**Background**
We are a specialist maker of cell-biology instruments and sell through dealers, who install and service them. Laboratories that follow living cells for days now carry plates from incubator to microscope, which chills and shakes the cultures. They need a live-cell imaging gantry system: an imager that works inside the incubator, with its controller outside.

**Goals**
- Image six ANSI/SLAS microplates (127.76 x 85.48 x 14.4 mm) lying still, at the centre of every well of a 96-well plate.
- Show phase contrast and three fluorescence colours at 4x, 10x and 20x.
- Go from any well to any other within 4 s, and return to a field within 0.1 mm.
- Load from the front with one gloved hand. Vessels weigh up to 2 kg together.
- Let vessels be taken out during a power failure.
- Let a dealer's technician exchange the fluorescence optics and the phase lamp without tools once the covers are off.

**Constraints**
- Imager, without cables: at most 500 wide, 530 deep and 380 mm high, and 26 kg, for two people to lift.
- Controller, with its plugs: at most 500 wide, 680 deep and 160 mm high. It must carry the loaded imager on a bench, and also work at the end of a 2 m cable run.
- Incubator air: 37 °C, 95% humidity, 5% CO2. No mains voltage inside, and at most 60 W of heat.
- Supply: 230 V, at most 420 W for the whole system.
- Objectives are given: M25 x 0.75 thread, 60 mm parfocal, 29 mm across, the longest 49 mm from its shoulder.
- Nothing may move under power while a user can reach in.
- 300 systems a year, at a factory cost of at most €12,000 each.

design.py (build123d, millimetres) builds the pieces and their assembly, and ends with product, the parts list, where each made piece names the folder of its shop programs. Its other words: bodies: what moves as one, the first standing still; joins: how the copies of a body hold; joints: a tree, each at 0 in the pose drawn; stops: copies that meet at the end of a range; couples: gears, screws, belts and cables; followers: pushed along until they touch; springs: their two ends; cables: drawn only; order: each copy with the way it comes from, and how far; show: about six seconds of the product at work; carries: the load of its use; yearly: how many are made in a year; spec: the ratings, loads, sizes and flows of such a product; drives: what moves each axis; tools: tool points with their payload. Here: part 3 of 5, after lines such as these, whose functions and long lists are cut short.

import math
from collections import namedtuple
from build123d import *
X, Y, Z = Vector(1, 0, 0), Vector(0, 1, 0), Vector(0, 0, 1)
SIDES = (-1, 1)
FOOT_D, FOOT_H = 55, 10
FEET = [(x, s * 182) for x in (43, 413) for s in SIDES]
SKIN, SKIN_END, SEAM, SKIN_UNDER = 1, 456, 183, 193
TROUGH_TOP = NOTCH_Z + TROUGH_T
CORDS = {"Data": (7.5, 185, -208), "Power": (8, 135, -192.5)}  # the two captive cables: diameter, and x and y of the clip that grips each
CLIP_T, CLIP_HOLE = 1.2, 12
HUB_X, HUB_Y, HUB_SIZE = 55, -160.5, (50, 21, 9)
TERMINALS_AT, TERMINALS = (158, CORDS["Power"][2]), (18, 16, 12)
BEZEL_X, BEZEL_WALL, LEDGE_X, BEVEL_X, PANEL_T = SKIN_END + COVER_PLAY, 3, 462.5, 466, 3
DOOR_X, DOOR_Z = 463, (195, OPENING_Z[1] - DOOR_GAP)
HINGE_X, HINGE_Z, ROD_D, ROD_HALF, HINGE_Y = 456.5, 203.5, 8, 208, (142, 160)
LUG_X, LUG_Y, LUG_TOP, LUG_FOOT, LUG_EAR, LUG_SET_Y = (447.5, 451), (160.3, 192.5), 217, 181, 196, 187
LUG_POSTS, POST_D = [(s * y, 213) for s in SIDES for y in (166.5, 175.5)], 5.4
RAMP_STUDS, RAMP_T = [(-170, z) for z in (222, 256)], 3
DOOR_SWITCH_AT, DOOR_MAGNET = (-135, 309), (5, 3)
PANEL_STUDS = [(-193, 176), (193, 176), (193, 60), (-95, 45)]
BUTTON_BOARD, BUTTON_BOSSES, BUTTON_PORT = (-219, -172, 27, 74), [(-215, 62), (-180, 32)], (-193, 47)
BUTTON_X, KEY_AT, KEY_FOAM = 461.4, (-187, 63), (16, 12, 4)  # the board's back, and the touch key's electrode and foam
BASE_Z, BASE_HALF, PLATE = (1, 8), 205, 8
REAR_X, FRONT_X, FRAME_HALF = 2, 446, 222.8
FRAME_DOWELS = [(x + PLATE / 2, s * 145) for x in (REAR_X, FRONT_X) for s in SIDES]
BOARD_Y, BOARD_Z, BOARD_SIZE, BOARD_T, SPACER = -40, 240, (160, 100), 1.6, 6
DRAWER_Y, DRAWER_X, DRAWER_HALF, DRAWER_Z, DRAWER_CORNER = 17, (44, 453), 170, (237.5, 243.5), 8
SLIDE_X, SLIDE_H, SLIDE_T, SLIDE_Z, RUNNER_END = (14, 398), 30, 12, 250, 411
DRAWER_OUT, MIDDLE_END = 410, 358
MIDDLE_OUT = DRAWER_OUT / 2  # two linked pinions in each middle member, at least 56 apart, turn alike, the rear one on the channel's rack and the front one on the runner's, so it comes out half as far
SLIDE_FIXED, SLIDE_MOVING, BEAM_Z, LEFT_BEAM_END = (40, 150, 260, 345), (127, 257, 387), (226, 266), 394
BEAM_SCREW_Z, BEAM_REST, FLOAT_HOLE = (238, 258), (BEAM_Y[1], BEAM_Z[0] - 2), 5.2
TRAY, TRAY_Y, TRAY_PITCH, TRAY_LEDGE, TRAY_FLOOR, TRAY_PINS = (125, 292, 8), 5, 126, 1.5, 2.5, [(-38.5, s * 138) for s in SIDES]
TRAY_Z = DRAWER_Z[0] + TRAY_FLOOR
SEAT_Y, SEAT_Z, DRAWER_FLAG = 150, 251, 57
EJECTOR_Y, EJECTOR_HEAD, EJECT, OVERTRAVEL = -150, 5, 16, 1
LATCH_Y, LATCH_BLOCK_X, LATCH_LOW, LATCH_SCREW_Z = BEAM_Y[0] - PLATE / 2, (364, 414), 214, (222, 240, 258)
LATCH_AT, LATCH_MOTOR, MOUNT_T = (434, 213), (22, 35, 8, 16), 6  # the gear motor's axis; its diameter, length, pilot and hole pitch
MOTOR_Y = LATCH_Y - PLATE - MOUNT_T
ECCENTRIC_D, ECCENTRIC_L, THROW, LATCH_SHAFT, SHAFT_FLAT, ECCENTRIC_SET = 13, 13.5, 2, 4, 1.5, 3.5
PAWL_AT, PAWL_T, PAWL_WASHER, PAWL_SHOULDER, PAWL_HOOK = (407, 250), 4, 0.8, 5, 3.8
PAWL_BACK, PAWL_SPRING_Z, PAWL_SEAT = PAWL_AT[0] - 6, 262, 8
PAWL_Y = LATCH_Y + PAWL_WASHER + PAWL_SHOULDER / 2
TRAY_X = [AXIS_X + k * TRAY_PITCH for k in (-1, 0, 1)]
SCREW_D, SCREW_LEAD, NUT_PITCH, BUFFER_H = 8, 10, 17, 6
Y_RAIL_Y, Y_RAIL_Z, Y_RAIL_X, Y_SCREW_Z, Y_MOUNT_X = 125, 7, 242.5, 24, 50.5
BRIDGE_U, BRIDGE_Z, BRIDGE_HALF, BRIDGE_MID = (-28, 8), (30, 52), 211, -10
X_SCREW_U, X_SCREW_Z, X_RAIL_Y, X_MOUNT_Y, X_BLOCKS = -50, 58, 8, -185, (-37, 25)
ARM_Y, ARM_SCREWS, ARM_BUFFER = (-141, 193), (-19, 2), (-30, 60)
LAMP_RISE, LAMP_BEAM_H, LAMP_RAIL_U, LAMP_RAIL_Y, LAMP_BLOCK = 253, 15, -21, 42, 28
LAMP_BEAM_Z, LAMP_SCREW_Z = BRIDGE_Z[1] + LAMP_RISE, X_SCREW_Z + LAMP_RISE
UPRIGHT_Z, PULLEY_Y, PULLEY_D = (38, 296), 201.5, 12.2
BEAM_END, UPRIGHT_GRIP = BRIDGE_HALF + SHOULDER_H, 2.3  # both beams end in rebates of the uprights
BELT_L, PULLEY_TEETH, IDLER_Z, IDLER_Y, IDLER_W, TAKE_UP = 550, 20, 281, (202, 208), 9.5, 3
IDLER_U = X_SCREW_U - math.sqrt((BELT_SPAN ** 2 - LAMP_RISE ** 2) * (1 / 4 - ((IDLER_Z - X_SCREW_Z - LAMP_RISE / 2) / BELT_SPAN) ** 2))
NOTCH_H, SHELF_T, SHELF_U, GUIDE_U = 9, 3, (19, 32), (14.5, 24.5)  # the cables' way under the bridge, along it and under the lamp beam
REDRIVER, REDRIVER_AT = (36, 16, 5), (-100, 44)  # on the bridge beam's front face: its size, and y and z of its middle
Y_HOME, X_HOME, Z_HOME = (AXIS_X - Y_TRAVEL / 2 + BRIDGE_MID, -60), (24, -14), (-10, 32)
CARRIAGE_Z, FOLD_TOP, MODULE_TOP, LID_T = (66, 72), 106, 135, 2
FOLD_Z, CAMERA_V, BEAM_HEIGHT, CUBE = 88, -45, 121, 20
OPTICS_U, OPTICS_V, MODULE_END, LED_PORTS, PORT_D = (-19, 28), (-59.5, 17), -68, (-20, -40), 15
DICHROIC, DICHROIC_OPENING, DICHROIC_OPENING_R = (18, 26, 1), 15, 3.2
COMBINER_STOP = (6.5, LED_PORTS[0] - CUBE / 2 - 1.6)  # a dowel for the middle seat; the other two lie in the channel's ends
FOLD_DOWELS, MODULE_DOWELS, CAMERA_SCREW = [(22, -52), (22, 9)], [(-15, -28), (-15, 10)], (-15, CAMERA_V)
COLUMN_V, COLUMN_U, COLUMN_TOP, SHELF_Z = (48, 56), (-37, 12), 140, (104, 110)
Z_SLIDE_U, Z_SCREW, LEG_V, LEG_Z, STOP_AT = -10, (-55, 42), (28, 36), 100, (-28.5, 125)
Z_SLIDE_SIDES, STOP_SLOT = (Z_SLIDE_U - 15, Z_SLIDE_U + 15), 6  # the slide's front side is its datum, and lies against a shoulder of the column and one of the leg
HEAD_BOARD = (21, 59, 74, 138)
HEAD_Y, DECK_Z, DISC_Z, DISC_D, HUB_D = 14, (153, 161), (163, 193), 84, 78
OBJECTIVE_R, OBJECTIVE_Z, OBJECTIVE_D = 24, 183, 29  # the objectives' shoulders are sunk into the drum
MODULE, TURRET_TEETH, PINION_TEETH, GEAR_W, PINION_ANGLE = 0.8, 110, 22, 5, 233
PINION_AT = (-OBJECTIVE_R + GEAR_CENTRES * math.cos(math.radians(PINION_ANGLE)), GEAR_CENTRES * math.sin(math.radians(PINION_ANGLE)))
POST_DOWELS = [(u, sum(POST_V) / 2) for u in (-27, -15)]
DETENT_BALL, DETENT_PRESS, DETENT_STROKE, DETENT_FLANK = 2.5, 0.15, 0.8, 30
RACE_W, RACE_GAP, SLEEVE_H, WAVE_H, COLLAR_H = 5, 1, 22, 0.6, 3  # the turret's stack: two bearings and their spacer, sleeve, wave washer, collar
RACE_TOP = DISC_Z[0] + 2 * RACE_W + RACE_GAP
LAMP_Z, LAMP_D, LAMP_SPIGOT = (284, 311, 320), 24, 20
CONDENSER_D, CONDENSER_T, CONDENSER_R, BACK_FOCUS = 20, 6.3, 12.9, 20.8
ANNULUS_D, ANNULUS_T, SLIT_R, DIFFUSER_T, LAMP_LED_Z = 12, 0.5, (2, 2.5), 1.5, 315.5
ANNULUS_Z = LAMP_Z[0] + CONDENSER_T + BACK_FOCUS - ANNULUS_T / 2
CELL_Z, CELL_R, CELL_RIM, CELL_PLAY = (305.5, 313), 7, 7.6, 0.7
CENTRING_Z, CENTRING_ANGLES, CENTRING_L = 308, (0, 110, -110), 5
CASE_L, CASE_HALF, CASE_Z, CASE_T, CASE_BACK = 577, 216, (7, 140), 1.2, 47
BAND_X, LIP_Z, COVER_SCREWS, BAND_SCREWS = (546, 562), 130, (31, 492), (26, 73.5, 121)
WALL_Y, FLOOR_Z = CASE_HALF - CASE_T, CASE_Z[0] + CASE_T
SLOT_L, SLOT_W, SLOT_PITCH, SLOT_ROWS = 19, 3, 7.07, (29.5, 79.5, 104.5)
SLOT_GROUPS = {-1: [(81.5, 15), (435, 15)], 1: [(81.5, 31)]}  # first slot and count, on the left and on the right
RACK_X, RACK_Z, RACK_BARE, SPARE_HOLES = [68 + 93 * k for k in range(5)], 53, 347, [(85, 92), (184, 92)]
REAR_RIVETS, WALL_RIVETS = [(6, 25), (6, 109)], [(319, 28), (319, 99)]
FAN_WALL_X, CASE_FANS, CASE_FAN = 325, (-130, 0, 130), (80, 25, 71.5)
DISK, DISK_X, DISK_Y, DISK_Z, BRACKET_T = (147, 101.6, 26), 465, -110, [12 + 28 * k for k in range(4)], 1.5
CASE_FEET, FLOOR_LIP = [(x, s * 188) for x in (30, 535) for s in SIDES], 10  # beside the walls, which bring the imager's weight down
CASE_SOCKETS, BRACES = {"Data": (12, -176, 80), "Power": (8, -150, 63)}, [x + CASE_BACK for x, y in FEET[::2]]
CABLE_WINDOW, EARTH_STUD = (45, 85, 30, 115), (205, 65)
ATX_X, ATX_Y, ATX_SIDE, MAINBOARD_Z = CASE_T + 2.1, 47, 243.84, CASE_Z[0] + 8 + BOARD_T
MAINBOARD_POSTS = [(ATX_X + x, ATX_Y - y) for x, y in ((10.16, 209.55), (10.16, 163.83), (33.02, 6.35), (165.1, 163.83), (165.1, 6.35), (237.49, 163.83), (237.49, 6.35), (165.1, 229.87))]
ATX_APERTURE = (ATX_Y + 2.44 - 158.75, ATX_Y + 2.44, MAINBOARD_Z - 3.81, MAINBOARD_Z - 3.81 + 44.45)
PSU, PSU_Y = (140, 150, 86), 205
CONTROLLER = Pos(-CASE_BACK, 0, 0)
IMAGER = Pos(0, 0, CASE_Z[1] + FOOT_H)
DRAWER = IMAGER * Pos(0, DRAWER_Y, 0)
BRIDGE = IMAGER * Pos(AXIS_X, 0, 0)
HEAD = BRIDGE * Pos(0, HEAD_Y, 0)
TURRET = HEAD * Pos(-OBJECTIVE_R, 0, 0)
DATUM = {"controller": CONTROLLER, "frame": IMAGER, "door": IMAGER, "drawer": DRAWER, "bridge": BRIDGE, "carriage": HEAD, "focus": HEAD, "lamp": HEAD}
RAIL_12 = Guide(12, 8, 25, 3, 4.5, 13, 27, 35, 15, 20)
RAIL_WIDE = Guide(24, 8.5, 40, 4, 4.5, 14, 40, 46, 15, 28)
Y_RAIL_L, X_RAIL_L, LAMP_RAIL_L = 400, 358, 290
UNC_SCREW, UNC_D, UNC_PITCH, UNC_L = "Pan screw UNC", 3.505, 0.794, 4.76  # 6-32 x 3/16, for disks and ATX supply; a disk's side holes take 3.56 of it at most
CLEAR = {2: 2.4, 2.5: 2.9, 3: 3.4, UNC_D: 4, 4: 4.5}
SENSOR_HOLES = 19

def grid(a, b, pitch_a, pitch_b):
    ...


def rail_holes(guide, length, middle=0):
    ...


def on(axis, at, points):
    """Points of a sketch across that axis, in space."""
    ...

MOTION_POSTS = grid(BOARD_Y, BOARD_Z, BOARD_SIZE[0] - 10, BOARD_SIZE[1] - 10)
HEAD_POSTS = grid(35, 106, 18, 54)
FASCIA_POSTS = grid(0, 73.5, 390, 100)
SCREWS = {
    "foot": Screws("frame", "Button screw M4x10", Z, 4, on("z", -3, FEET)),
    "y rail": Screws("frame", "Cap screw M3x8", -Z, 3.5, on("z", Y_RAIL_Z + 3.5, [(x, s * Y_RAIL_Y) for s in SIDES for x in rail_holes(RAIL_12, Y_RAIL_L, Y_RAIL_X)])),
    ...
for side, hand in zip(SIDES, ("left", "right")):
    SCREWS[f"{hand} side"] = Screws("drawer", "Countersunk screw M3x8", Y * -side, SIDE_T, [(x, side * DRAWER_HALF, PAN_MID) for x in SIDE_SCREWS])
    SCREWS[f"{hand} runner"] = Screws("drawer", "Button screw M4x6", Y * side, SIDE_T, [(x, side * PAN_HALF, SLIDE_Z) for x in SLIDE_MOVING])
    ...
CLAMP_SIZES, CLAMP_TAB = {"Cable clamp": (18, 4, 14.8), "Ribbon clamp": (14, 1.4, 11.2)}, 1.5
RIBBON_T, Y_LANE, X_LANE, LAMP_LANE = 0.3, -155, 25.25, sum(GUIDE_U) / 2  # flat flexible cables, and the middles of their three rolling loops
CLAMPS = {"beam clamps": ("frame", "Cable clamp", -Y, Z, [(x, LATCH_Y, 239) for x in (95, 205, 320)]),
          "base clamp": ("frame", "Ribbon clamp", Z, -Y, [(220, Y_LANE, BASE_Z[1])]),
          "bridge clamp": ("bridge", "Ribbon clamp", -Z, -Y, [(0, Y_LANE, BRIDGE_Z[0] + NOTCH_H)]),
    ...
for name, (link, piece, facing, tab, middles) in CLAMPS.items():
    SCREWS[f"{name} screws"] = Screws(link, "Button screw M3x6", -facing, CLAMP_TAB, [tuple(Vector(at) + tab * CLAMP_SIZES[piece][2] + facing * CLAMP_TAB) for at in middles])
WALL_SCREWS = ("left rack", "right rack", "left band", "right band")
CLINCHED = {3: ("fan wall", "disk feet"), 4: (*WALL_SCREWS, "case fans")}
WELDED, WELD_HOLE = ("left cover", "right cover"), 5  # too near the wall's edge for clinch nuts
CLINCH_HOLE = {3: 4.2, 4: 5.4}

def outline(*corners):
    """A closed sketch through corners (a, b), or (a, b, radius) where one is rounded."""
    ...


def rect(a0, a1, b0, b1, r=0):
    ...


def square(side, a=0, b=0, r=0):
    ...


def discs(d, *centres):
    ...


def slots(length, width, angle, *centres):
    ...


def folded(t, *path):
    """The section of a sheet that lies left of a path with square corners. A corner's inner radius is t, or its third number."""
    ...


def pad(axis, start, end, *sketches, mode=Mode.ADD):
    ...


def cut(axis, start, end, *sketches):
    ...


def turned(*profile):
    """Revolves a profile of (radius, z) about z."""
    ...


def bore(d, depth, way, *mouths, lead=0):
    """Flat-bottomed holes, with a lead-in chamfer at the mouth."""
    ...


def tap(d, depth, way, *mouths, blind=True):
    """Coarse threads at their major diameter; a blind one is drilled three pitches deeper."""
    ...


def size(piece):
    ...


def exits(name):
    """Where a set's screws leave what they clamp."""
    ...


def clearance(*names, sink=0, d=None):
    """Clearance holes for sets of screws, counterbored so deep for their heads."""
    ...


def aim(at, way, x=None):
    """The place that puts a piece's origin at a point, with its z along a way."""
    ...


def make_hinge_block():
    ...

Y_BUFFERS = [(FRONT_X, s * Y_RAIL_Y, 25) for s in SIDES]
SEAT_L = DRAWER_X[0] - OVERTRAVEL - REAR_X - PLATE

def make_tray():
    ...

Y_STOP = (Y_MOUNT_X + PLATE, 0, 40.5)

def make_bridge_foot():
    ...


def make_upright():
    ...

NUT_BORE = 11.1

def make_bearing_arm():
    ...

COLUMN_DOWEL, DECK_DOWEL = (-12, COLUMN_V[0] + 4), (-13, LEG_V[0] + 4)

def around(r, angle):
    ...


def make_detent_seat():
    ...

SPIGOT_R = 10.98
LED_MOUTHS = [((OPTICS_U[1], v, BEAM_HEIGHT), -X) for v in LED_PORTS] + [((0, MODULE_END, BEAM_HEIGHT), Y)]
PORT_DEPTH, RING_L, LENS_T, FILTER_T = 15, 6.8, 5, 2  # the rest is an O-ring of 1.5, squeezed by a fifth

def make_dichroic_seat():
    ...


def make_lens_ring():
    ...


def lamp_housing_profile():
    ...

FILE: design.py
CENTRING_WAYS = [Vector(around(1, a)) for a in CENTRING_ANGLES]


def make_lamp_housing():
    with BuildPart() as housing:  # annulus cell and condenser go in from below, the LED from above
        turned(*lamp_housing_profile())
        for way in CENTRING_WAYS:
            tap(3, LAMP_D / 2 - CELL_R, -way, way * LAMP_D / 2 + Z * CENTRING_Z, blind=False)
    return housing.part


def make_annulus_cell():
    (low, top), seat, rim = CELL_Z, ANNULUS_D / 2 + 0.05, CENTRING_Z + 1.55
    with BuildPart() as cell:  # its rim lies over the tips of the centring screws, so it stays against the housing's shoulder while they are slack
        turned((5, low), (CELL_R, low), (CELL_R, rim), (CELL_RIM, rim), (CELL_RIM, top), (seat, top), (seat, ANNULUS_Z), (5, ANNULUS_Z))
    return cell.part


def make_phase_annulus():
    with BuildPart() as annulus:  # one ring serves all three objectives: their phase rings are bought to match it
        with BuildSketch():
            Circle(ANNULUS_D / 2)
            Circle(SLIT_R[1], mode=Mode.SUBTRACT)
            Circle(SLIT_R[0])
            with PolarLocations(sum(SLIT_R) / 2, 3):
                Rectangle(1.5, 0.5)
        extrude(amount=ANNULUS_T)
    return annulus.part


# ---------------------------------------------------------------- boards
def board(a0, a1, b0, b1, d, holes):
    with BuildPart() as bare:
        pad("z", 0, BOARD_T, rect(a0, a1, b0, b1, 2))
        bore(d, BOARD_T, Z, *on("z", 0, holes))
    return bare.part


def make_motion_board():
    w, h = BOARD_SIZE
    return board(-w / 2, w / 2, -h / 2, h / 2, 3.2, [(y - BOARD_Y, z - BOARD_Z) for y, z in MOTION_POSTS])


def make_head_board():
    v0, v1, z0, z1 = HEAD_BOARD
    return board(0, v1 - v0, 0, z1 - z0, 3.2, [(v - v0, z - z0) for v, z in HEAD_POSTS])


def make_button_board():
    y0, y1, z0, z1 = BUTTON_BOARD
    return board(0, y1 - y0, 0, z1 - z0, 2.2, [(y - y0, z - z0) for y, z in BUTTON_BOSSES])


# ---------------------------------------------------------------- controller case
def case_rivets(side):
    return on("y", side * WALL_Y, REAR_RIVETS + WALL_RIVETS * (side < 0))


def make_chassis():
    top, end, lip = CASE_Z[1] - 2 * CASE_T, BAND_X[1] - 2.5, WALL_Y - 6
    with BuildPart() as chassis:
        pad("x", 0, end, folded(CASE_T, (-WALL_Y, top), (-WALL_Y, CASE_Z[0]), (WALL_Y, CASE_Z[0]), (WALL_Y, top)))
        cut("z", CASE_Z[0], FLOOR_Z, rect(end - 3, end, -lip, lip), *[rect(end - 4, end, y, y + 1.5) for y in (-lip - 1.5, lip)])
        pad("y", -lip, lip, folded(CASE_T, (end - 3, CASE_Z[0]), (end, CASE_Z[0]), (end, CASE_Z[0] + FLOOR_LIP)))  # stiffens the floor's front edge
        for s in SIDES:
            bore(2.6, CASE_T, Y * -s, *case_rivets(s))
        bore(3.5, CASE_T, Y, (RACK_BARE, -WALL_Y, RACK_Z))
        bore(4, CASE_T, -Y, *on("y", WALL_Y, SPARE_HOLES))
        clearance(*WALL_SCREWS, d=CLINCH_HOLE[4])
        clearance(*WELDED, d=WELD_HOLE)
        clearance("fan wall", "disk feet", "supply")
        bore(CLINCH_HOLE[3], CASE_T, Z, *on("z", CASE_Z[0], MAINBOARD_POSTS))
        bore(4, CASE_T, Z, (*EARTH_STUD, CASE_Z[0]))
        for s in SIDES:
            vents = [(x + k * SLOT_PITCH, z) for x, count in SLOT_GROUPS[s] for k in range(count) for z in SLOT_ROWS]
            cut("y", s * WALL_Y, s * (WALL_Y - CASE_T), slots(SLOT_L, SLOT_W, 90, *vents))
    return chassis.part


def make_case_cover():
    with BuildPart() as cover:
        pad("x", 0, BAND_X[0] - 0.6, folded(CASE_T, (CASE_HALF, LIP_Z), (CASE_HALF, CASE_Z[1]), (-CASE_HALF, CASE_Z[1]), (-CASE_HALF, LIP_Z)))
        clearance("left cover", "right cover")
    return cover.part


def make_cover_brace():
    with BuildPart() as brace:
        pad("y", 6 - WALL_Y, WALL_Y - 6, folded(CASE_T, (15, -10), (15, 0), (-15, 0), (-15, -10)))
    return brace.part


def make_case_rear():
    half, top = WALL_Y - CASE_T, CASE_Z[1] - CASE_T
    with BuildPart() as rear:
        pad("z", FLOOR_Z + 1.5, top - 3, folded(CASE_T, (12, half), (0, half), (0, -half), (12, -half)))
        pad("y", 4 - half, half - 4, folded(CASE_T, (10, top), (0, top), (0, FLOOR_Z)))  # the floor bears on its lower edge
        cut("x", 0, CASE_T, rect(*ATX_APERTURE, 0.5), rect(68, 192, 20, 82, 3), *[discs(d + 0.2, (y, z)) for d, y, z in CASE_SOCKETS.values()],
            slots(50, SLOT_W, 90, *[(-130 + k * SLOT_PITCH, 95) for k in range(22)]))
        for s in SIDES:
            bore(2.6, 2 * CASE_T, Y * -s, *case_rivets(s)[:2])
        clearance("psu")
    return rear.part


def make_fan_wall():
    x, half, top = FAN_WALL_X + CASE_T, WALL_Y - CASE_T, CASE_Z[1] - CASE_T
    with BuildPart() as wall:
        pad("y", 4 - half, half - 4, folded(CASE_T, (x - 17, FLOOR_Z), (x, FLOOR_Z), (x, top), (x - 12, top)))
        pad("z", FLOOR_Z + 4, top - 4, folded(CASE_T, (x - 13, -half), (x, -half), (x, 6 - half)))
        cut("x", FAN_WALL_X, x, discs(CASE_FAN[0] - 4, *[(y, 73.5) for y in CASE_FANS]), rect(*CABLE_WINDOW, 6))
        bore(2.6, 2 * CASE_T, Y, *case_rivets(-1)[2:])
        clearance("fan wall", d=CLINCH_HOLE[3])
        clearance("case fans", d=CLINCH_HOLE[4])
    return wall.part


def make_disk_bracket():
    y = DISK_Y + DISK[1] / 2
    with BuildPart() as bracket:
        pad("x", DISK_X - 65, DISK_X + 65, folded(BRACKET_T, (y, DISK_Z[-1] + 22), (y, FLOOR_Z), (y + 18, FLOOR_Z)))
        cut("y", y, y + BRACKET_T, rect(DISK_X - 38, DISK_X + 38, DISK_Z[0] + 12, DISK_Z[-1] + 6, 8))
        clearance("right disks")
        clearance("disk feet", d=CLINCH_HOLE[3])
    return bracket.part


def front_box(rear, front, *flanged):
    """A face across the case with its sides, and the edges named, folded back."""
    low, top = CASE_Z
    pad("z", low + 3, top - 3, folded(CASE_T, (rear, -CASE_HALF), (front, -CASE_HALF), (front, CASE_HALF), (rear, CASE_HALF)))
    for s in SIDES:  # the sides close the corners
        pad("y", s * CASE_HALF, s * WALL_Y, rect(rear, front - 3.8, low, top))
    path = [(rear, low), (front, low)] if "bottom" in flanged else [(front, low)]
    pad("y", 3 - CASE_HALF, CASE_HALF - 3, folded(CASE_T, *path, (front, top), (rear, top)))


def make_case_front():
    with BuildPart() as front:
        front_box(*BAND_X, "top")
        cut("x", BAND_X[1] - CASE_T, BAND_X[1], rect(-175, 40, 22, 125, 6), rect(80, 120, 55, 72, 4))  # disk bay and display lead
        clearance("left band", "right band", "fascia", "display")
    return front.part


def make_fascia():
    with BuildPart() as fascia:
        front_box(BAND_X[1] + 0.4, CASE_L, "top", "bottom")
        cut("y", WALL_Y, CASE_HALF, rect(BAND_X[1], BAND_X[1] + 6.5, 50, 98))  # finger notch
        cut("x", CASE_L - CASE_T, CASE_L, rect(66, 134, 84, 106, 2),  # display window and air inlet
            slots(SLOT_L, SLOT_W, 90, *[(-165 + k * SLOT_PITCH, z) for k in range(28) for z in (48.5, 73.5, 98.5)]))
        bore(CLINCH_HOLE[3], CASE_T, -X, *on("x", CASE_L, FASCIA_POSTS))
    return fascia.part


# ---------------------------------------------------------------- bought: fasteners
def hexagon(flats):
    with BuildSketch() as sketch:
        RegularPolygon(flats / 2, 6, major_radius=False)
    return sketch.sketch


HEADS = {"Cap": {2: (3.8, 2), 2.5: (4.5, 2.5), 3: (5.5, 3), 4: (7, 4)}, "Button": {3: (5.7, 1.65), 4: (7.6, 2.2)}, "Pan": {3: (5.6, 2.4), UNC_D: (6.9, 2.5), 4: (8, 3.1)},
         "Countersunk": {3: (6.72, 0), 4: (8.96, 0)}, "Thumb": {3: (8, 6)}, "Flanged": {3: (6.9, 1.65)}}
STANDARDS = {"Cap": "ISO4762", "Button": "ISO7380", "Pan": "ISO7045", "Countersunk": "ISO10642", "Thumb": "knurled thumb screw", "Flanged": "ISO7380-2"}


def make_screw(piece):
    kind, (d, length) = piece.split()[0], size(piece)
    r, high = HEADS[kind][d][0] / 2, HEADS[kind][d][1]
    head = {"Button": [(d / 2, 0), (r, 0), (r, 0.3), (0.8 * r, 0.7 * high, 1.5), (0.5 * r, high)], "Pan": [(d / 2, 0), (r, 0), (r, 0.8 * high, 1.2), (0.5 * r, high)],
            "Flanged": [(d / 2, 0), (r, 0), (r, 0.6), (0.75 * r, 0.6), (0.45 * r, high)],
            "Countersunk": [(d / 2, d / 2 - r), (r, 0)]}.get(kind, [(d / 2, 0), (r, 0), (r, 0.9 * high), (0.9 * r, high)])
    with BuildPart() as screw:
        turned((0, -length), (0.38 * d, -length), (d / 2, 0.12 * d - length), *head, (0, high))
        if kind == "Pan":
            cut("z", high - 1.5, high, rect(-0.45 * d, 0.45 * d, -0.4, 0.4), rect(-0.4, 0.4, -0.45 * d, 0.45 * d))
        elif kind != "Thumb":
            cut("z", high - 0.35 * d, high, hexagon(0.75 * d if kind == "Cap" else 0.63 * d))
    return screw.part

def sleeve(outer, inner, start, end):
    with BuildPart() as ring:
        turned((inner / 2, start), (outer / 2, start), (outer / 2, end), (inner / 2, end))
    return ring.part


def revolved(*profile):
    with BuildPart() as part:
        turned(*profile)
    return part.part


def make_dowel(d, length):
    return revolved((0, 0), (0.4 * d, 0), (d / 2, 0.1 * d), (d / 2, length - 0.1 * d), (0.4 * d, length), (0, length))


def make_nut(d, flats, high, collar=0):
    with BuildPart() as nut:
        pad("z", 0, high, hexagon(flats))
        if collar:
            turned((0, high), (0.47 * flats, high), (0.4 * flats, high + collar), (0, high + collar))
        bore(d, high + collar, Z, (0, 0, 0))
    return nut.part


def make_clinch_nut(d):
    r, high = {3: (3.15, 1.5), 4: (3.95, 2)}[d]
    return revolved((d / 2, -0.9), (CLINCH_HOLE[d] / 2, -0.9), (CLINCH_HOLE[d] / 2, 0), (r, 0), (r, high), (d / 2, high))


def make_weld_nut():
    with BuildPart() as nut:
        pad("z", 0, 3.5, square(7))
        bore(4, 3.5, Z, (0, 0, 0))
    return nut.part


def make_wave_washer():
    sheet = 0.15
    swing = (WAVE_H - sheet) / 2
    rims = [Edge.make_spline([(*around(r, a), swing * (1 + math.cos(math.radians(3 * a)))) for a in range(0, 360, 10)], periodic=True) for r in (4.1, 7)]
    with BuildPart() as washer:
        extrude(Face.make_surface_from_curves(*rims), amount=sheet, dir=Z)
    return washer.part


def make_rivet():
    grip = 2 * CASE_T
    return revolved((0, -grip - 1.5), (1.7, -grip - 1.2, 1), (2.2, -grip), (1.25, -grip), (1.25, 0), (2.2, 0), (1.7, 1.2, 1), (0, 1.5))


def make_set_screw(length=4):
    with BuildPart() as screw:
        turned((0, -length), (1.15, -length), (1.5, 0.4 - length), (1.5, 0), (0, 0))
        cut("z", -1.5, 0, hexagon(1.5))
    return screw.part


def make_shoulder_screw(length):
    with BuildPart() as screw:
        turned((0, -8), (1.6, -8), (2, -7.6), (2, 0), (2.49, 0), (2.49, length), (4.5, length), (4.5, length + 4), (0, length + 4))
        cut("z", length + 2, length + 4, hexagon(2.5))
    return screw.part


def make_cable_clamp(wide, high, hole):
    inner, outer, top = wide / 2, wide / 2 + 1.2, high + 1.2
    with BuildPart() as clamp:
        pad("y", -5, 5, outline((-outer, 0), (-inner, 0), (-inner, high), (inner, high), (inner, 0), (hole + 3, 0), (hole + 3, CLAMP_TAB), (outer, CLAMP_TAB),
                                (outer, top, 1), (-outer, top, 1)))
        bore(CLEAR[3], CLAMP_TAB, Z, (hole, 0, 0))
    return clamp.part


def make_cord_clip(d):
    middle = (0, d / 2 + CLIP_T)
    with BuildPart() as clip:
        pad("y", -5, 5, discs(d + 2 * CLIP_T, middle), rect(0, CLIP_HOLE + 5, 0, 2 * CLIP_T))
        cut("y", -5, 5, discs(d, middle))
        bore(CLEAR[4], 2 * CLIP_T, Z, (CLIP_HOLE, 0, 0))
    return clip.part


def make_tie(head, *corners):
    """A cable tie, closed round a section."""
    with BuildSketch() as band:
        add(outline(*corners))
        offset(amount=1)
        add(square(4, *head))
        add(outline(*corners), mode=Mode.SUBTRACT)
    with BuildPart() as tie:
        pad("z", -1.25, 1.25, band.sketch)
    return tie.part


def make_edge_grommet():
    y0, y1, z0, z1 = CABLE_WINDOW
    window = lambda grow: rect(y0 - grow, y1 + grow, z0 - grow, z1 + grow, 6 + grow)
    with BuildPart() as grommet:
        pad("x", FAN_WALL_X, FAN_WALL_X + CASE_T, window(0))
        for x in (FAN_WALL_X - 1, FAN_WALL_X + CASE_T):
            pad("x", x, x + 1, window(2.5))
        cut("x", FAN_WALL_X - 1, FAN_WALL_X + CASE_T + 1, window(-1.2))
    return grommet.part


def make_ring_terminal():
    with BuildPart() as terminal:
        pad("z", 0, 0.75, discs(8), rect(0, 7.5, -1.4, 1.4))
        pad("x", 7, 17, discs(4.3, (0, 1.65)))
        bore(4.3, 0.75, Z, (0, 0, 0))
    return terminal.part


def make_o_ring():
    with BuildPart() as ring:
        Torus(6.75, 0.75)
    return ring.part


def make_buffer():
    return revolved((0, -6), (1.5, -6), (1.5, 0), (4, 0), (4, BUFFER_H, 0.8), (0, BUFFER_H))


def make_foot():
    r = FOOT_D / 2
    return revolved((2.25, -4), (6, -4), (6, -FOOT_H - 1), (r - 1.5, -FOOT_H - 1, 3), (r, -SKIN - 0.3), (10, -SKIN - 0.3), (10, 0), (2.25, 0))  # its boss lifts it clear of the skin


# ---------------------------------------------------------------- bought: guides, drives and bearings
def rail_section(guide, play=0):
    w, h = guide.width / 2 + play, guide.high
    half = [(w, -play), (w, 0.45 * h), (w - 1, 0.58 * h), (w - 1, 0.68 * h), (w, 0.8 * h), (w, h + play)]
    return outline(*half, *[(-a, b) for a, b in half[::-1]])


def make_rail(guide, length):
    with BuildPart() as rail:
        pad("x", -length / 2, length / 2, rail_section(guide))
        mouths = [(x, 0, guide.high) for x in rail_holes(guide, length)]
        bore(guide.screw + 0.5, guide.high, -Z, *mouths)
        bore(2 * guide.screw, guide.sink, -Z, *mouths)
    return rail.part


def block_holes(guide):
    return on("z", guide.top, grid(0, 0, guide.along, guide.across))


def make_block(guide):
    with BuildPart() as block:
        pad("x", 5 - guide.long / 2, guide.long / 2 - 5, rect(-guide.wide / 2, guide.wide / 2, 2.5, guide.top))
        pad("x", -guide.long / 2, guide.long / 2, rect(0.3 - guide.wide / 2, guide.wide / 2 - 0.3, 2.5, guide.top - 0.5))  # end caps and wipers
        cut("x", -guide.long / 2, guide.long / 2, rail_section(guide, 0.08))
        bore(3, 4.3, -Z, *block_holes(guide))
    return block.part


def motor_holes(frame):
    return on("z", 0, grid(0, 0, frame.pitch, frame.pitch))


def make_motor(frame, length, shaft):
    with BuildPart() as motor:
        pad("z", -length, 0, square(frame.side))
        chamfer(motor.edges().filter_by(Axis.Z), frame.side / 14)
        pad("z", 0, 2, discs(frame.pilot))
        bore(shaft + 0.1, length - 2, -Z, (0, 0, 2))
        bore(frame.thread, 4.8, -Z, *motor_holes(frame))
        cut("y", -frame.side / 2, 4 - frame.side / 2, rect(-6, 6, 2 - length, 7 - length))  # keyed socket for its lead
    return motor.part


def make_lead_screw(start, shoulder, end, flat=False, tail=0):
    """Ends in a journal of 5, flatted for a pulley; tail: a second journal before its start."""
    r = SCREW_D / 2
    with BuildPart() as screw:
        turned(*([(0, start - tail), (2.5, start - tail), (2.5, start)] if tail else [(0, start)]), (r, start), (r, shoulder), (2.5, shoulder), (2.5, end - 0.5), (2, end), (0, end))
        if flat:
            cut("z", end - 16, end, rect(2, 3, -3, 3))
    return screw.part


def make_lead_nut():
    with BuildPart() as nut:
        pad("z", -4, 0, slots(24, 12, 0, (0, 0)))
        pad("z", 0, 12, discs(NUT_BORE - 0.1))
        bore(SCREW_D + 0.06, 16, Z, (0, 0, -4))
        bore(CLEAR[3], 4, Z, *[(s * NUT_PITCH / 2, 0, -4) for s in SIDES])
    return nut.part


Z_NUT_HOLES = [(s * 7, 0, 0) for s in SIDES]
Z_FLANGE = 5


def make_z_nut():
    with BuildPart() as nut:
        turned((2.53, -Z_FLANGE - 2), (5.6, -Z_FLANGE - 2), (5.6, -Z_FLANGE), (9.5, -Z_FLANGE), (9.5, 0), (3.5, 0), (3.5, 8), (2.53, 8))
        bore(2.5, Z_FLANGE, -Z, *Z_NUT_HOLES)
    return nut.part


# 0.85 N/mm: 17 to 30 N against the stage's 10 N of weight, so the nut always bears on the same flank
FOCUS_SEAT = SHELF_Z[0] + 2
FOCUS_SPRING = dict(wire=1.2, outer=14, active_coils=10, free_length=66, fitted_length=DECK_Z[0] - Z_FLANGE - FOCUS_SEAT, ends="closed")
# 0.35 N/mm: 11 N with the drawer shut and 5.5 N at the end of the stroke, against 3 N of the sprung door at the start, 1.5 N at the end, and 3 N of the slides
EJECTOR_SPRING = dict(wire=0.8, outer=9.6, active_coils=15, free_length=61, fitted_length=SEAT_L + OVERTRAVEL - EJECTOR_HEAD, ends="closed")
# 0.53 N/mm: 2.7 N on the pawl's ear and 32 N mm about its pivot; the hook drops in 15 ms
PAWL_SPRING = dict(wire=0.4, outer=4, active_coils=9, free_length=20, fitted_length=PAWL_BACK - LEFT_BEAM_END + PAWL_SEAT, ends="closed")


def coil(spring):
    return sleeve(spring["outer"], spring["outer"] - 2 * spring["wire"], 0, spring["fitted_length"])


def make_focus_spring():
    return coil(FOCUS_SPRING)


def make_ejector_spring():
    return coil(EJECTOR_SPRING)


def make_pawl_spring():
    return coil(PAWL_SPRING)


def make_turret_rotor():
    with BuildPart() as shaft:
        turned((0, -27), (2.49, -27), (2.49, 20), (0, 20))
        cut("z", 8, 20, rect(2, 3, -3, 3))
    return shaft.part


def make_bearing_625_outer():
    return revolved((4.5, -1), (9, -1), (9, 0), (8, 0), (8, 4), (4.5, 4))


def bearing_688(outer):
    with BuildPart() as race:
        add(sleeve(16, 11, 0, RACE_W) if outer else sleeve(10.6, 8, 0, RACE_W))
        with Locations((0, 0, RACE_W / 2)):
            Torus(6, 1.03 if outer else 1, mode=Mode.SUBTRACT if outer else Mode.ADD)
    return race.part


def belt_grooves():
    return discs(1.2, *[around(PULLEY_D / 2 - 0.15, 360 / PULLEY_TEETH * k) for k in range(PULLEY_TEETH)])


def make_idler():
    r = PULLEY_D / 2
    with BuildPart() as idler:
        turned((3.05, 0.7), (9, 0.7), (9, 1.5), (r, 1.5), (r, 8.5), (9, 8.5), (9, 9.3), (3.05, 9.3))
        cut("z", 1.5, 8.5, belt_grooves())
    return idler.part


def make_pulley():
    r = PULLEY_D / 2
    with BuildPart() as pulley:
        turned((2.5, 0), (8, 0), (8, 8), (r, 8), (r, 15), (8, 15), (8, 16), (2.5, 16))
        cut("z", 8, 15, belt_grooves())
        bore(3, 8, X, (0, 0, 3.5))
    return pulley.part


def belt_loop(r):
    with BuildSketch() as loop:
        add(outline((0, 0), (LAMP_RISE, 0), (IDLER_Z - X_SCREW_Z, IDLER_U - X_SCREW_U)))
        offset(amount=r)
    return loop.sketch


def make_belt():
    with BuildPart() as belt:
        pad("z", 0, 6, belt_loop(PULLEY_D / 2 + 1.1))
        cut("z", 0, 6, belt_loop(PULLEY_D / 2 + 0.02))
    return belt.part


def z_slide_key(play):
    u, v = Z_SLIDE_U, COLUMN_V[0] - 4.5
    return outline((u - 4 - play, v), (u - 4 - play, v - 1), (u - 5.5 - play, v - 2.5), (u - 4 - play, v - 4 - play), (u + 4 + play, v - 4 - play),
                   (u + 5.5 + play, v - 2.5), (u + 4 + play, v - 1), (u + 4 + play, v))


def make_z_slide_base():
    with BuildPart() as base:
        pad("z", 92, 137, rect(*Z_SLIDE_SIDES, COLUMN_V[0] - 4.5, COLUMN_V[0]), z_slide_key(0))
        bore(3, 4.3, -Y, *exits("z slide base"))
    return base.part


def make_z_slide_table():
    with BuildPart() as table:
        pad("z", 97, 142, rect(*Z_SLIDE_SIDES, LEG_V[1], COLUMN_V[0] - 4.8))
        cut("z", 97, 142, z_slide_key(0.05))
        bore(3, 4.3, Y, *exits("z slide table"))
    return table.part


def ball_rows(outer, play=0):
    d, y, z = (1.6, 5, 12.3) if outer else (4.4, 3.5, 8.8)
    return discs(d + play, (y, -z), (y, z))


def make_slide_channel():
    rear = SLIDE_X[0]
    with BuildPart() as channel:
        pad("x", *SLIDE_X, rect(3, SLIDE_T, -SLIDE_H / 2, SLIDE_H / 2, 1))
        cut("x", *SLIDE_X, rect(0, 8.7, -12.3, 12.3))
        pad("x", *SLIDE_X, ball_rows(outer=True))
        cut("y", 8.7, 10.5, rect(rear + 6 - OVERTRAVEL / 2, rear + 10 + MIDDLE_OUT, 4.8, 8.2))  # the ends of this slot stop the middle member
        bore(4, 3.3, -Y, *[(x, SLIDE_T, 0) for x in SLIDE_FIXED])
    return channel.part


def make_slide_middle():
    rear, front, stop = SLIDE_X[0], MIDDLE_END, DRAWER_X[0] + 6 + DRAWER_OUT - MIDDLE_OUT
    with BuildPart() as middle:
        pad("x", rear, front, rect(1, 8.5, -12, 12, 2))
        cut("x", rear, front, rect(2.3, 7.2, -10.7, 10.7, 0.7), rect(0, 3, -8.5, 8.5), ball_rows(outer=True, play=0.1))
        pad("x", rear, front - 18, ball_rows(outer=False))
        pad("y", 8.5, 10.2, rect(rear + 6, rear + 10, 5, 8))
        pad("y", 4.5, 7.2, rect(stop, stop + 4, -2, 2))  # stops the runner
    return middle.part


def make_slide_runner():
    with BuildPart() as runner:
        pad("x", DRAWER_X[0], RUNNER_END, rect(0, 6, -7, 7, 1))
        cut("x", DRAWER_X[0], RUNNER_END, ball_rows(outer=False, play=0.1))
        cut("y", 3, 6, rect(DRAWER_X[0] + 6, RUNNER_END - 1.5, -4.5, 4.5))
        bore(4, 3, Y, *[(x, 0, 0) for x in SLIDE_MOVING])
    return runner.part


LATCH_MOTOR_HOLES = [(s * LATCH_MOTOR[3] / 2, 0, 0) for s in SIDES]


def make_latch_motor():
    d, length, pilot, _ = LATCH_MOTOR
    with BuildPart() as motor:
        turned((0, -length), (d / 2 - 1, -length), (d / 2, 1 - length), (d / 2, -14.6), (d / 2 - 0.3, -14.3), (d / 2, -14), (d / 2, 0), (pilot / 2, 0), (pilot / 2, 1.5), (0, 1.5))
        bore(LATCH_SHAFT + 0.1, 13.5, -Z, (0, 0, 1.5))
        bore(2, 4, -Z, *LATCH_MOTOR_HOLES)
    return motor.part


def make_latch_shaft():
    with BuildPart() as shaft:
        pad("z", -11.5, 16, discs(LATCH_SHAFT - 0.01))
        cut("z", 7, 16, rect(-LATCH_SHAFT, -SHAFT_FLAT, -2, 2))
    return shaft.part


POST_L = DOOR_X + PANEL_T - LUG_X[1]


def make_door_post():
    r, clinched = POST_D / 2, POST_D / 2 + 0.04  # its head is pressed into the sheet until it is flush
    return revolved((0, 0), (clinched, 0), (clinched, PANEL_T), (r, PANEL_T), (r, POST_L), (1.5, POST_L), (1.5, POST_L - 6.5), (0, POST_L - 6.5))


def make_key_foam():
    (y, z), (wide, high, thick) = KEY_AT, KEY_FOAM
    with BuildPart() as foam:  # carries the electrode forward to the light guide, which squeezes it by a quarter
        pad("x", BUTTON_X + BOARD_T, BUTTON_X + BOARD_T + thick, rect(y - wide / 2, y + wide / 2, z - high / 2, z + high / 2))
    return foam.part


def make_door_switch():
    x, (y, z) = FRONT_X + PLATE, DOOR_SWITCH_AT
    with BuildPart() as switch:
        pad("y", y - 11.5, y + 11.5, outline((x, z + 4), (x, z - 10), (x + 5, z - 10, 1), (x + 5, z - 3.5, 1), (x + 3, z - 3.5), (x + 3, z + 4)))
        clearance("door switch")
    return switch.part


def make_detent_body():
    with BuildPart() as body:
        turned((1.3, 0), (2, 0), (2, 9), (0, 9), (0, 6), (1.3, 6))
        cut("z", 8.3, 9, rect(-2, 2, -0.3, 0.3))
    return body.part


def make_detent_ball():
    with BuildPart() as ball:
        Sphere(DETENT_BALL / 2)
    return ball.part


def make_tray_plunger():
    with BuildPart() as plunger:
        turned((0, 0), (2, 0), (2.5, 0.5), (2.5, 12), (0, 12))
        with Locations((0, 0, 0.6)):
            Sphere(1.5)
        cut("z", 11.2, 12, rect(-2.5, 2.5, -0.4, 0.4))
    return plunger.part


# ---------------------------------------------------------------- bought: optics and electrics
def make_objective(length, nose):
    r, lens = OBJECTIVE_D / 2, nose - 4
    return revolved((8, -5), (12.5, -5), (12.5, 0), (r, 0), (r, 11), (r - 0.5, 11.5), (r - 0.5, 12.5), (r, 13), (r, 19), (nose, 23), (nose, length - 3), (lens + 1.5, length),
                    (lens, length), (lens, length - 0.6), (0, length - 0.6), (0, -3), (8, -3))


def make_round(d, thick):
    return revolved((0, 0), (d / 2, 0), (d / 2, thick), (0, thick))


def make_condenser_lens():
    with BuildPart() as lens:  # its curved face looks at the cells
        with Locations((0, 0, CONDENSER_R)):
            Sphere(CONDENSER_R)
        Cylinder(CONDENSER_D / 2, CONDENSER_T, align=(Align.CENTER, Align.CENTER, Align.MIN), mode=Mode.INTERSECT)
    return lens.part


def make_dichroic():
    with BuildPart() as plate:
        Box(*DICHROIC, align=(Align.CENTER, Align.CENTER, Align.MAX))
    return plate.part


def make_fold_mirror():
    h = CUBE / 2
    with BuildPart() as prism:
        pad("z", -h, h, outline((-h, -h), (h, -h), (h, h)))
    return prism.part


def make_camera():
    with BuildPart() as camera:
        pad("z", 0, 12, discs(28))
        pad("z", 12, 42, square(29, r=2))
        bore(25.4, 5, Z, (0, 0, 0))
        bore(18, 17.5, Z, (0, 0, 0))
        cut("z", 38, 42, rect(-7, 7, -1, 1))  # socket for its ribbon
    return camera.part


def make_led_board():
    with BuildPart() as led:
        pad("z", 0, BOARD_T, rect(-14, 14, -9.5, 9.5, 2))
        pad("z", -2, 0, square(3.5))
        bore(CLEAR[2], BOARD_T, Z, *[(s * 11, 0, 0) for s in SIDES])
    return led.part


def make_lamp_led():
    return revolved((0, -2), (1.8, -2, 1.5), (1.8, 0), (8, 0), (8, BOARD_T), (0, BOARD_T))


def make_home_sensor():
    with BuildPart() as sensor:
        pad("y", -3.2, 3.2, outline((-12.5, 0), (12.5, 0), (12.5, 3), (6.5, 3), (6.5, 11), (2.5, 11), (2.5, 3.5), (-2.5, 3.5), (-2.5, 11), (-6.5, 11), (-6.5, 3), (-12.5, 3)))
        bore(CLEAR[2.5], 3, Z, *[(s * SENSOR_HOLES / 2, 0, 0) for s in SIDES])
    return sensor.part


def make_fan(side, deep, pitch, hole):
    with BuildPart() as fan:
        pad("z", 0, deep, square(side, r=4))
        cut("z", 0, deep, discs(side - 4), discs(hole, *grid(0, 0, pitch, pitch)))
        pad("z", 0, deep - 1, discs(0.42 * side))
        pad("z", 0, 2, rect(1 - side / 2, side / 2 - 1, -1.5, 1.5), rect(-1.5, 1.5, 1 - side / 2, side / 2 - 1))
        with BuildSketch(Plane.XY.offset(4)):
            with PolarLocations(0.32 * side, 7):
                Rectangle(0.25 * side, 0.13 * side)
        extrude(amount=2)
    return fan.part


def make_hub():
    (long, wide, high), middle = HUB_SIZE, TROUGH_TOP + HUB_SIZE[2] / 2
    with BuildPart() as hub:
        pad("z", TROUGH_TOP, TROUGH_TOP + high, rect(HUB_X - long / 2, HUB_X + long / 2, HUB_Y - wide / 2, HUB_Y + wide / 2, 2))
        cut("x", HUB_X + long / 2 - 3, HUB_X + long / 2, slots(9, 3.4, 0, (HUB_Y, middle)))  # USB type C
        bore(3, 5, Z, *exits("hub"))
    return hub.part


def make_redriver():
    (y, z), (long, high, thick) = REDRIVER_AT, REDRIVER
    with BuildPart() as redriver:  # a ribbon socket in each end
        pad("x", BRIDGE_U[1], BRIDGE_U[1] + thick, rect(y - long / 2, y + long / 2, z - high / 2, z + high / 2, 1))
        clearance("redriver")
    return redriver.part


def make_terminal_block():
    (x, y), (long, wide, high) = TERMINALS_AT, TERMINALS
    with BuildPart() as block:
        pad("z", TROUGH_TOP, TROUGH_TOP + high, rect(x - long / 2, x + long / 2, y - wide / 2, y + wide / 2, 1))
        bore(4, 2, -Z, *on("z", TROUGH_TOP + high, grid(x, y, long / 2, wide / 2)))  # its four clamping screws
        bore(3, 5, Z, *exits("terminals"))
    return block.part


def make_socket(d):
    r = d / 2
    return revolved((0, -9), (r, -9), (r, -3), (r + 1.5, -3), (r + 1.5, 0), (r, 0), (r, 10), (0, 10))


PLUG_END = 36


def make_plug(d):
    r = d / 2
    return revolved((r, 4.5), (r + 1.5, 4.5), (r + 1.5, 22), (r + 0.6, 25), (4.2, PLUG_END), (0, PLUG_END), (0, 10), (r, 10))


def make_mainboard():
    top, (y0, y1, z0, z1) = MAINBOARD_Z, ATX_APERTURE
    with BuildPart() as mainboard:
        pad("z", top - BOARD_T, top, rect(ATX_X, ATX_X + ATX_SIDE, ATX_Y - ATX_SIDE, ATX_Y))
        pad("x", 0, CASE_T, rect(y0 + 0.1, y1 - 0.1, z0 + 0.1, z1 - 0.1, 0.5))  # the I/O shield
        pad("z", top, z1 - 3, rect(CASE_T, 28, y0 + 3, y1 - 4))
        cut("x", 0, 14, *[rect(y, y + 15, 34, 47) for y in (-75, -53)], *[rect(y, y + 13, z, z + 6) for y in (-20, 2) for z in (22, 32)])  # RJ45 and USB
        pad("z", top, 72, rect(70, 160, -75, 15, 8))  # the processor's cooler
        pad("z", top, 48, *[rect(x, x + 5, -100, 33) for x in range(178, 218, 10)])  # memory
        clearance("mainboard", d=3.96)
    return mainboard.part


def make_psu():
    with BuildPart() as psu:
        pad("z", FLOOR_Z, FLOOR_Z + PSU[2], rect(CASE_T, CASE_T + PSU[0], PSU_Y - PSU[1], PSU_Y, 2))
        cut("x", CASE_T, 16, outline((160, 40), (184, 40), (184, 52), (180, 56), (164, 56), (160, 52)))  # IEC C14
        cut("x", CASE_T, 4, slots(50, 3, 90, *[(y, 51) for y in range(78, 148, 6)]))
        bore(UNC_D, 6, X, *exits("psu"))
    return psu.part


def make_supply():
    with BuildPart() as supply:
        pad("z", FLOOR_Z, FLOOR_Z + 30, rect(150, 305, 90, 187, 1))
        cut("z", FLOOR_Z + 16, FLOOR_Z + 30, rect(150, 163, 100, 177))  # terminals
        bore(3, 6, Z, *exits("supply"))
    return supply.part


DISK_HOLES = {s: [(k * 50.8, s * DISK[1] / 2, 6.4) for k in SIDES] for s in SIDES}


def make_disk():
    with BuildPart() as disk:
        pad("z", 0, DISK[2], rect(-DISK[0] / 2, DISK[0] / 2, -DISK[1] / 2, DISK[1] / 2, 2))
        cut("z", 0, 6, rect(-DISK[0] / 2, 6 - DISK[0] / 2, -40, 5))  # SATA
        for s in SIDES:
            bore(UNC_D, 5, Y * -s, *DISK_HOLES[s])
    return disk.part


def make_display():
    with BuildPart() as display:
        pad("x", BAND_X[1], BAND_X[1] + 7, rect(59, 141, 76, 114, 1))
        pad("x", BAND_X[1] + 7, CASE_L - 2, rect(65, 135, 83, 107))
        bore(3, 6, X, *exits("display"))
    return display.part


# ---------------------------------------------------------------- where the small parts sit
def seated(name, back=0):
    """Places at the far side of a set of screws, facing on along them."""
    return [aim(at - SCREWS[name].way * back, SCREWS[name].way) for at in exits(name)]


Fitting = namedtuple("Fitting", "link piece places way")  # way: the side it comes from
FITTINGS = {name: Fitting(s.link, s.piece, [aim(seat, -s.way) for seat in s.seats], -s.way) for name, s in SCREWS.items()}
FITTINGS |= {f"{name} nuts": Fitting("controller", f"Clinch nut M{d}", seated(name), SCREWS[name].way) for d in CLINCHED for name in CLINCHED[d]}
FITTINGS |= {f"{name} nuts": Fitting("controller", "Weld nut M4", seated(name), SCREWS[name].way) for name in WELDED}
FITTINGS |= {name: Fitting(link, piece, [aim(at, facing, tab) for at in middles], facing) for name, (link, piece, facing, tab, middles) in CLAMPS.items()}
FITTINGS |= {
    "frame dowels": Fitting("frame", "Dowel 4x12", [Pos(x, y, 2) for x, y in FRAME_DOWELS], Z),
    "rear rest": Fitting("frame", "Dowel 4x12", [aim((REAR_X + 1, *BEAM_REST), X)], X),
    "front rest": Fitting("frame", "Dowel 4x12", [aim((FRONT_X + PLATE - 1, *BEAM_REST), -X)], -X),
    "foot dowels": Fitting("bridge", "Dowel 4x12", [Pos(BRIDGE_MID, s * Y_RAIL_Y, BRIDGE_Z[0] - 7) for s in SIDES], Z),
    "left beam dowel": Fitting("bridge", "Dowel 4x12", [aim((BRIDGE_MID, 7 - BEAM_END, UPRIGHT_Z[0]), -Y)], -Y),
    "right beam dowel": Fitting("bridge", "Dowel 4x12", [aim((BRIDGE_MID, BEAM_END - 7, UPRIGHT_Z[0]), Y)], Y),
    "left lamp dowel": Fitting("bridge", "Dowel 4x12", [aim((BRIDGE_MID, 7 - BEAM_END, UPRIGHT_Z[1]), -Y)], -Y),
    "right lamp dowel": Fitting("bridge", "Dowel 4x12", [aim((BRIDGE_MID, BEAM_END - 7, UPRIGHT_Z[1]), Y)], Y),
    "column dowel": Fitting("carriage", "Dowel 3x10", [Pos(*COLUMN_DOWEL, CARRIAGE_Z[0] + 0.5)], Z),
    "deck dowel": Fitting("focus", "Dowel 3x10", [Pos(*DECK_DOWEL, DECK_Z[0] - 5.5)], Z),
    "module dowels": Fitting("carriage", "Dowel 3x10", [Pos(u, v, FOLD_TOP - 6.5) for u, v in MODULE_DOWELS], Z),
    "combiner stop": Fitting("carriage", "Dowel 3x10", [Pos(*COMBINER_STOP, FOLD_TOP + 0.2)], -Z),
    "fold dowels": Fitting("carriage", "Dowel 3x10", [Pos(u, v, CARRIAGE_Z[0] + 0.5) for u, v in FOLD_DOWELS], Z),
    "post dowels": Fitting("focus", "Dowel 3x10", [Pos(u, v, DECK_Z[1] - 6) for u, v in POST_DOWELS], Z),
    "tray pins": Fitting("drawer", "Tray pin", [Pos(x + a, TRAY_Y + b, DRAWER_Z[0]) for x in TRAY_X for a, b in TRAY_PINS], Z),
    "clip nuts": Fitting("frame", "Nut M4", seated("clips"), -Z),
    "motion spacers": Fitting("frame", "Board spacer", [aim(at, X) for at in exits("motion board")], X),
    "head spacers": Fitting("carriage", "Board spacer", [aim(at, X) for at in exits("head board")], X),
    "y front buffers": Fitting("frame", "Buffer", [aim(at, -X) for at in Y_BUFFERS], -X),
    "y rear buffer": Fitting("frame", "Buffer", [aim(Y_STOP, X)], X),
    "x left buffer": Fitting("bridge", "Buffer", [aim((ARM_BUFFER[0], X_MOUNT_Y + PLATE, ARM_BUFFER[1]), Y)], Y),
    "x right buffer": Fitting("bridge", "Buffer", [aim((ARM_BUFFER[0], ARM_Y[1], ARM_BUFFER[1]), -Y)], -Y),
    "lamp left buffer": Fitting("bridge", "Buffer", [aim((ARM_BUFFER[0], ARM_Y[0] + PLATE, ARM_BUFFER[1] + LAMP_RISE), Y)], Y),
    "lamp right buffer": Fitting("bridge", "Buffer", [aim((ARM_BUFFER[0], ARM_Y[1], ARM_BUFFER[1] + LAMP_RISE), -Y)], -Y),
    "inserts": Fitting("frame", "Insert M3", [aim(at, -X) for at in exits("bezel")], -X),
    "board inserts": Fitting("frame", "Insert M2", [aim(at, -X) for at in exits("button board")], -X),
    "panel studs": Fitting("frame", "Stud", [aim(at, -X) for at in on("x", LEDGE_X + PANEL_T, PANEL_STUDS)], X),
    "panel nuts": Fitting("frame", "Nut M3", [aim(at, -X) for at in on("x", LEDGE_X - BEZEL_WALL, PANEL_STUDS)], -X),
    "door studs": Fitting("door", "Stud", [aim(at, -X) for at in on("x", DOOR_X + PANEL_T, RAMP_STUDS)], X),
    "door posts": Fitting("door", "Door post", [aim(at, -X) for at in on("x", DOOR_X + PANEL_T, LUG_POSTS)], X),
    "ramp nuts": Fitting("door", "Nut M3", [aim(at, -X, Y) for at in on("x", DOOR_X - RAMP_T, RAMP_STUDS)], -X),
    "lug screws": Fitting("door", "Set screw", [aim((HINGE_X - ROD_D / 2 - 4, s * LUG_SET_Y, HINGE_Z), -X) for s in SIDES], -X),
    "camera screw": Fitting("carriage", "Set screw", [Pos(*CAMERA_SCREW, FOLD_Z + SPIGOT_R + 4)], Z),
    "left rivets": Fitting("controller", "Rivet", [aim(at, -Y) for at in case_rivets(-1)], -Y),
    "right rivets": Fitting("controller", "Rivet", [aim(at, Y) for at in case_rivets(1)], Y),
    "mainboard posts": Fitting("controller", "Standoff M3x8", [Pos(x, y, CASE_Z[0]) for x, y in MAINBOARD_POSTS], -Z),
    "fascia posts": Fitting("controller", "Standoff M3x15", [aim(at, -X) for at in on("x", CASE_L, FASCIA_POSTS)], X),
}


def placed(piece, part=None):
    part = part or make_screw(piece)
    return [DATUM[f.link] * place * part for f in FITTINGS.values() if f.piece == piece for place in f.places]


def named(*names):
    """The copies of sets of screws and fittings."""
    copies, count = {}, {}
    for name, f in FITTINGS.items():
        first = count.get(f.piece, 0)
        count[f.piece] = first + len(f.places)
        copies[name] = [f"{f.piece}-{k + 1}" for k in range(first, count[f.piece])]
    return [copy for name in names for copy in copies[name]]


def half_turn(axis, x=0, y=0, z=0):
    return Pos(x, y, z) * Rot(*(180 * (a == axis) for a in "xyz")) * Pos(-x, -y, -z)


Y_DRIVE = IMAGER * aim((Y_MOUNT_X, 0, Y_SCREW_Z), X, Y)
X_DRIVE = BRIDGE * aim((X_SCREW_U, X_MOUNT_Y, X_SCREW_Z), Y, -X)
LAMP_DRIVE = BRIDGE * aim((X_SCREW_U, 0, LAMP_SCREW_Z), Y, -X)
Z_DRIVE = HEAD * Pos(*Z_SCREW, SHELF_Z[0]) * Rot(0, 0, -90)
TURRET_DRIVE = HEAD * Pos(*PINION_AT, DECK_Z[0])
PINION_TURN = Rot(0, 0, PINION_ANGLE + 180 / PINION_TEETH)
SCREW_BEARINGS = [IMAGER * aim((FRONT_X, 0, Y_SCREW_Z), X), BRIDGE * aim((X_SCREW_U, ARM_Y[1], X_SCREW_Z), Y),
                  BRIDGE * aim((X_SCREW_U, ARM_Y[0] + PLATE, LAMP_SCREW_Z), -Y), BRIDGE * aim((X_SCREW_U, ARM_Y[1], LAMP_SCREW_Z), Y)]
PULLEYS = [BRIDGE * aim((X_SCREW_U, PULLEY_Y, z), Y, -X) for z in (X_SCREW_Z, LAMP_SCREW_Z)]
SLIDES = [DRAWER * Pos(0, s * DRAWER_HALF, SLIDE_Z) * Rot(180 * (s < 0), 0, 0) for s in SIDES]
TRAYS = [DRAWER * Pos(x, TRAY_Y, TRAY_Z) for x in TRAY_X]
PORTS = [HEAD * aim(mouth, -way, Z) for mouth, way in LED_MOUTHS]
SPLITTERS = [HEAD * Pos(0, 0, BEAM_HEIGHT), *[HEAD * aim((0, v, BEAM_HEIGHT), Y, -Z) for v in LED_PORTS]]

CONNECTORS = {use: CONTROLLER * aim((CASE_T, y, z), -X, Y) for use, (_, y, z) in CASE_SOCKETS.items()}
CLIPS = {use: IMAGER * aim((x, y, TROUGH_TOP), Z, Y) for use, (_, x, y) in CORDS.items()}
IDLER = BRIDGE * aim((IDLER_U, IDLER_Y[1], IDLER_Z), Y, -X)
RACES = [TURRET * Pos(0, 0, z) for z in (DISC_Z[0], RACE_TOP - RACE_W)]
SENSORS = [IMAGER * aim((*Y_HOME, BASE_Z[1]), Z, Y), HEAD * aim((*X_HOME, CARRIAGE_Z[0]), -Z, X), HEAD * aim((*Z_HOME, CARRIAGE_Z[1]), Z, Y),
           DRAWER * aim((REAR_X + PLATE, DRAWER_FLAG, SEAT_Z), X, Y)]
HINGE = IMAGER * aim((HINGE_X, 0, HINGE_Z), Y, X)
EJECTOR = DRAWER * aim((REAR_X + PLATE, EJECTOR_Y, SEAT_Z), X)
PAWL_PIVOT = IMAGER * aim((PAWL_AT[0], LATCH_Y + PAWL_WASHER, PAWL_AT[1]), Y)
PAWL_SEATING = IMAGER * aim((LEFT_BEAM_END - PAWL_SEAT, PAWL_Y, PAWL_SPRING_Z), X)
LATCH_DRIVE = IMAGER * aim((LATCH_AT[0], MOTOR_Y, LATCH_AT[1]), Y, Z)
ECCENTRIC = LATCH_DRIVE * Pos(-THROW, 0, MOUNT_T + 0.5)
# On the yellow wires: where each tie sits, the way the wires run there, and the way of its x, square to the side of its head
WIRE_TIES = [((443, -154, 287), Z, X), ((416, -174, 271), X, Y), ((448.5, -200.5, 210), Z, X)]
EARTH = CONTROLLER * Pos(*EARTH_STUD, FLOOR_Z) * Rot(0, 0, 180)
GUIDE_Z = LAMP_BEAM_Z - LAMP_BEAM_H

if __name__ == "__main__":
    foot, upright, arm, hinge_block, tray, middle = make_bridge_foot(), make_upright(), make_bearing_arm(), make_hinge_block(), make_tray(), make_slide_middle()
    y_rail, y_block, x_block, bracket, brace = make_rail(RAIL_12, Y_RAIL_L), make_block(RAIL_12), make_block(RAIL_WIDE), make_disk_bracket(), make_cover_brace()
    channel, runner, pulley, set_screw, sensor = make_slide_channel(), make_slide_runner(), make_pulley(), make_set_screw(), make_home_sensor()
    case_fan, disk, plunger, ring = make_fan(*CASE_FAN, CLEAR[4]), make_disk(), make_tray_plunger(), make_lens_ring()
    dichroic, dichroic_seat, centring = make_dichroic(), make_dichroic_seat(), make_set_screw(CENTRING_L)
    clean_up, led, seat = Pos(0, 0, -PORT_DEPTH) * make_round(PORT_D, FILTER_T), make_led_board(), make_detent_seat()
    guide_tie = make_tie((GUIDE_U[1] + 2.5, 1.5), (GUIDE_U[0], 0), (GUIDE_U[1], 0), (GUIDE_U[1], SHELF_T), (LAMP_LANE, SHELF_T + 0.7), (GUIDE_U[0], SHELF_T))
    upright_tie = make_tie((-4.5, -4), (-2, -PLATE), (BRIDGE_U[1], -PLATE), (BRIDGE_U[1], 0), (3, 0.7), (-2, 0))
    wire_tie = make_tie((0, -3.8), *[(a, b, 1.8) for a, b in ((-2, -2), (2, -2), (2, 2), (-2, 2))])
    assembly = Compound(children=[
        CONTROLLER * make_chassis(),  # Chassis-1
        CONTROLLER * make_case_cover(),  # Case cover-1
        *[CONTROLLER * Pos(x, 0, CASE_Z[1] - CASE_T) * brace for x in BRACES],  # Cover brace
        CONTROLLER * make_case_rear(),  # Case rear-1
        CONTROLLER * make_case_front(),  # Case front-1
        CONTROLLER * make_fascia(),  # Fascia-1
        CONTROLLER * make_fan_wall(),  # Fan wall-1
        CONTROLLER * make_edge_grommet(),  # Edge grommet-1
        EARTH * Pos(0, 0, -CASE_T) * make_round(4, 10),  # Earth stud-1
        EARTH * sleeve(8, 4.3, 0, 0.9),  # Earth washer-1
        EARTH * Pos(0, 0, 0.9) * make_ring_terminal(),  # Earth terminal-1
        EARTH * Pos(0, 0, 1.65) * make_nut(4, 7, 3.2, 1.8),  # Earth nut-1
        *[CONTROLLER * turn * bracket for turn in (Location(), half_turn("z", DISK_X, DISK_Y))],  # Disk bracket
        *[CONTROLLER * Pos(DISK_X, DISK_Y, z) * disk for z in DISK_Z],  # Disk
        *[CONTROLLER * aim((FAN_WALL_X + CASE_T, y, 73.5), X, Y) * case_fan for y in CASE_FANS],  # Case fan
        CONTROLLER * make_mainboard(),  # Mainboard-1
        CONTROLLER * make_psu(),  # Computer supply-1
        CONTROLLER * make_supply(),  # Imager supply-1
        CONTROLLER * make_display(),  # Display-1
        *[CONTROLLER * Pos(x, y, CASE_Z[0]) * revolved((0, -CASE_Z[0]), (12.5, -CASE_Z[0]), (12.5, 0), (0, 0)) for x, y in CASE_FEET],  # Case foot
        *[IMAGER * Pos(x, y, BASE_Z[0]) * make_foot() for x, y in FEET],  # Foot
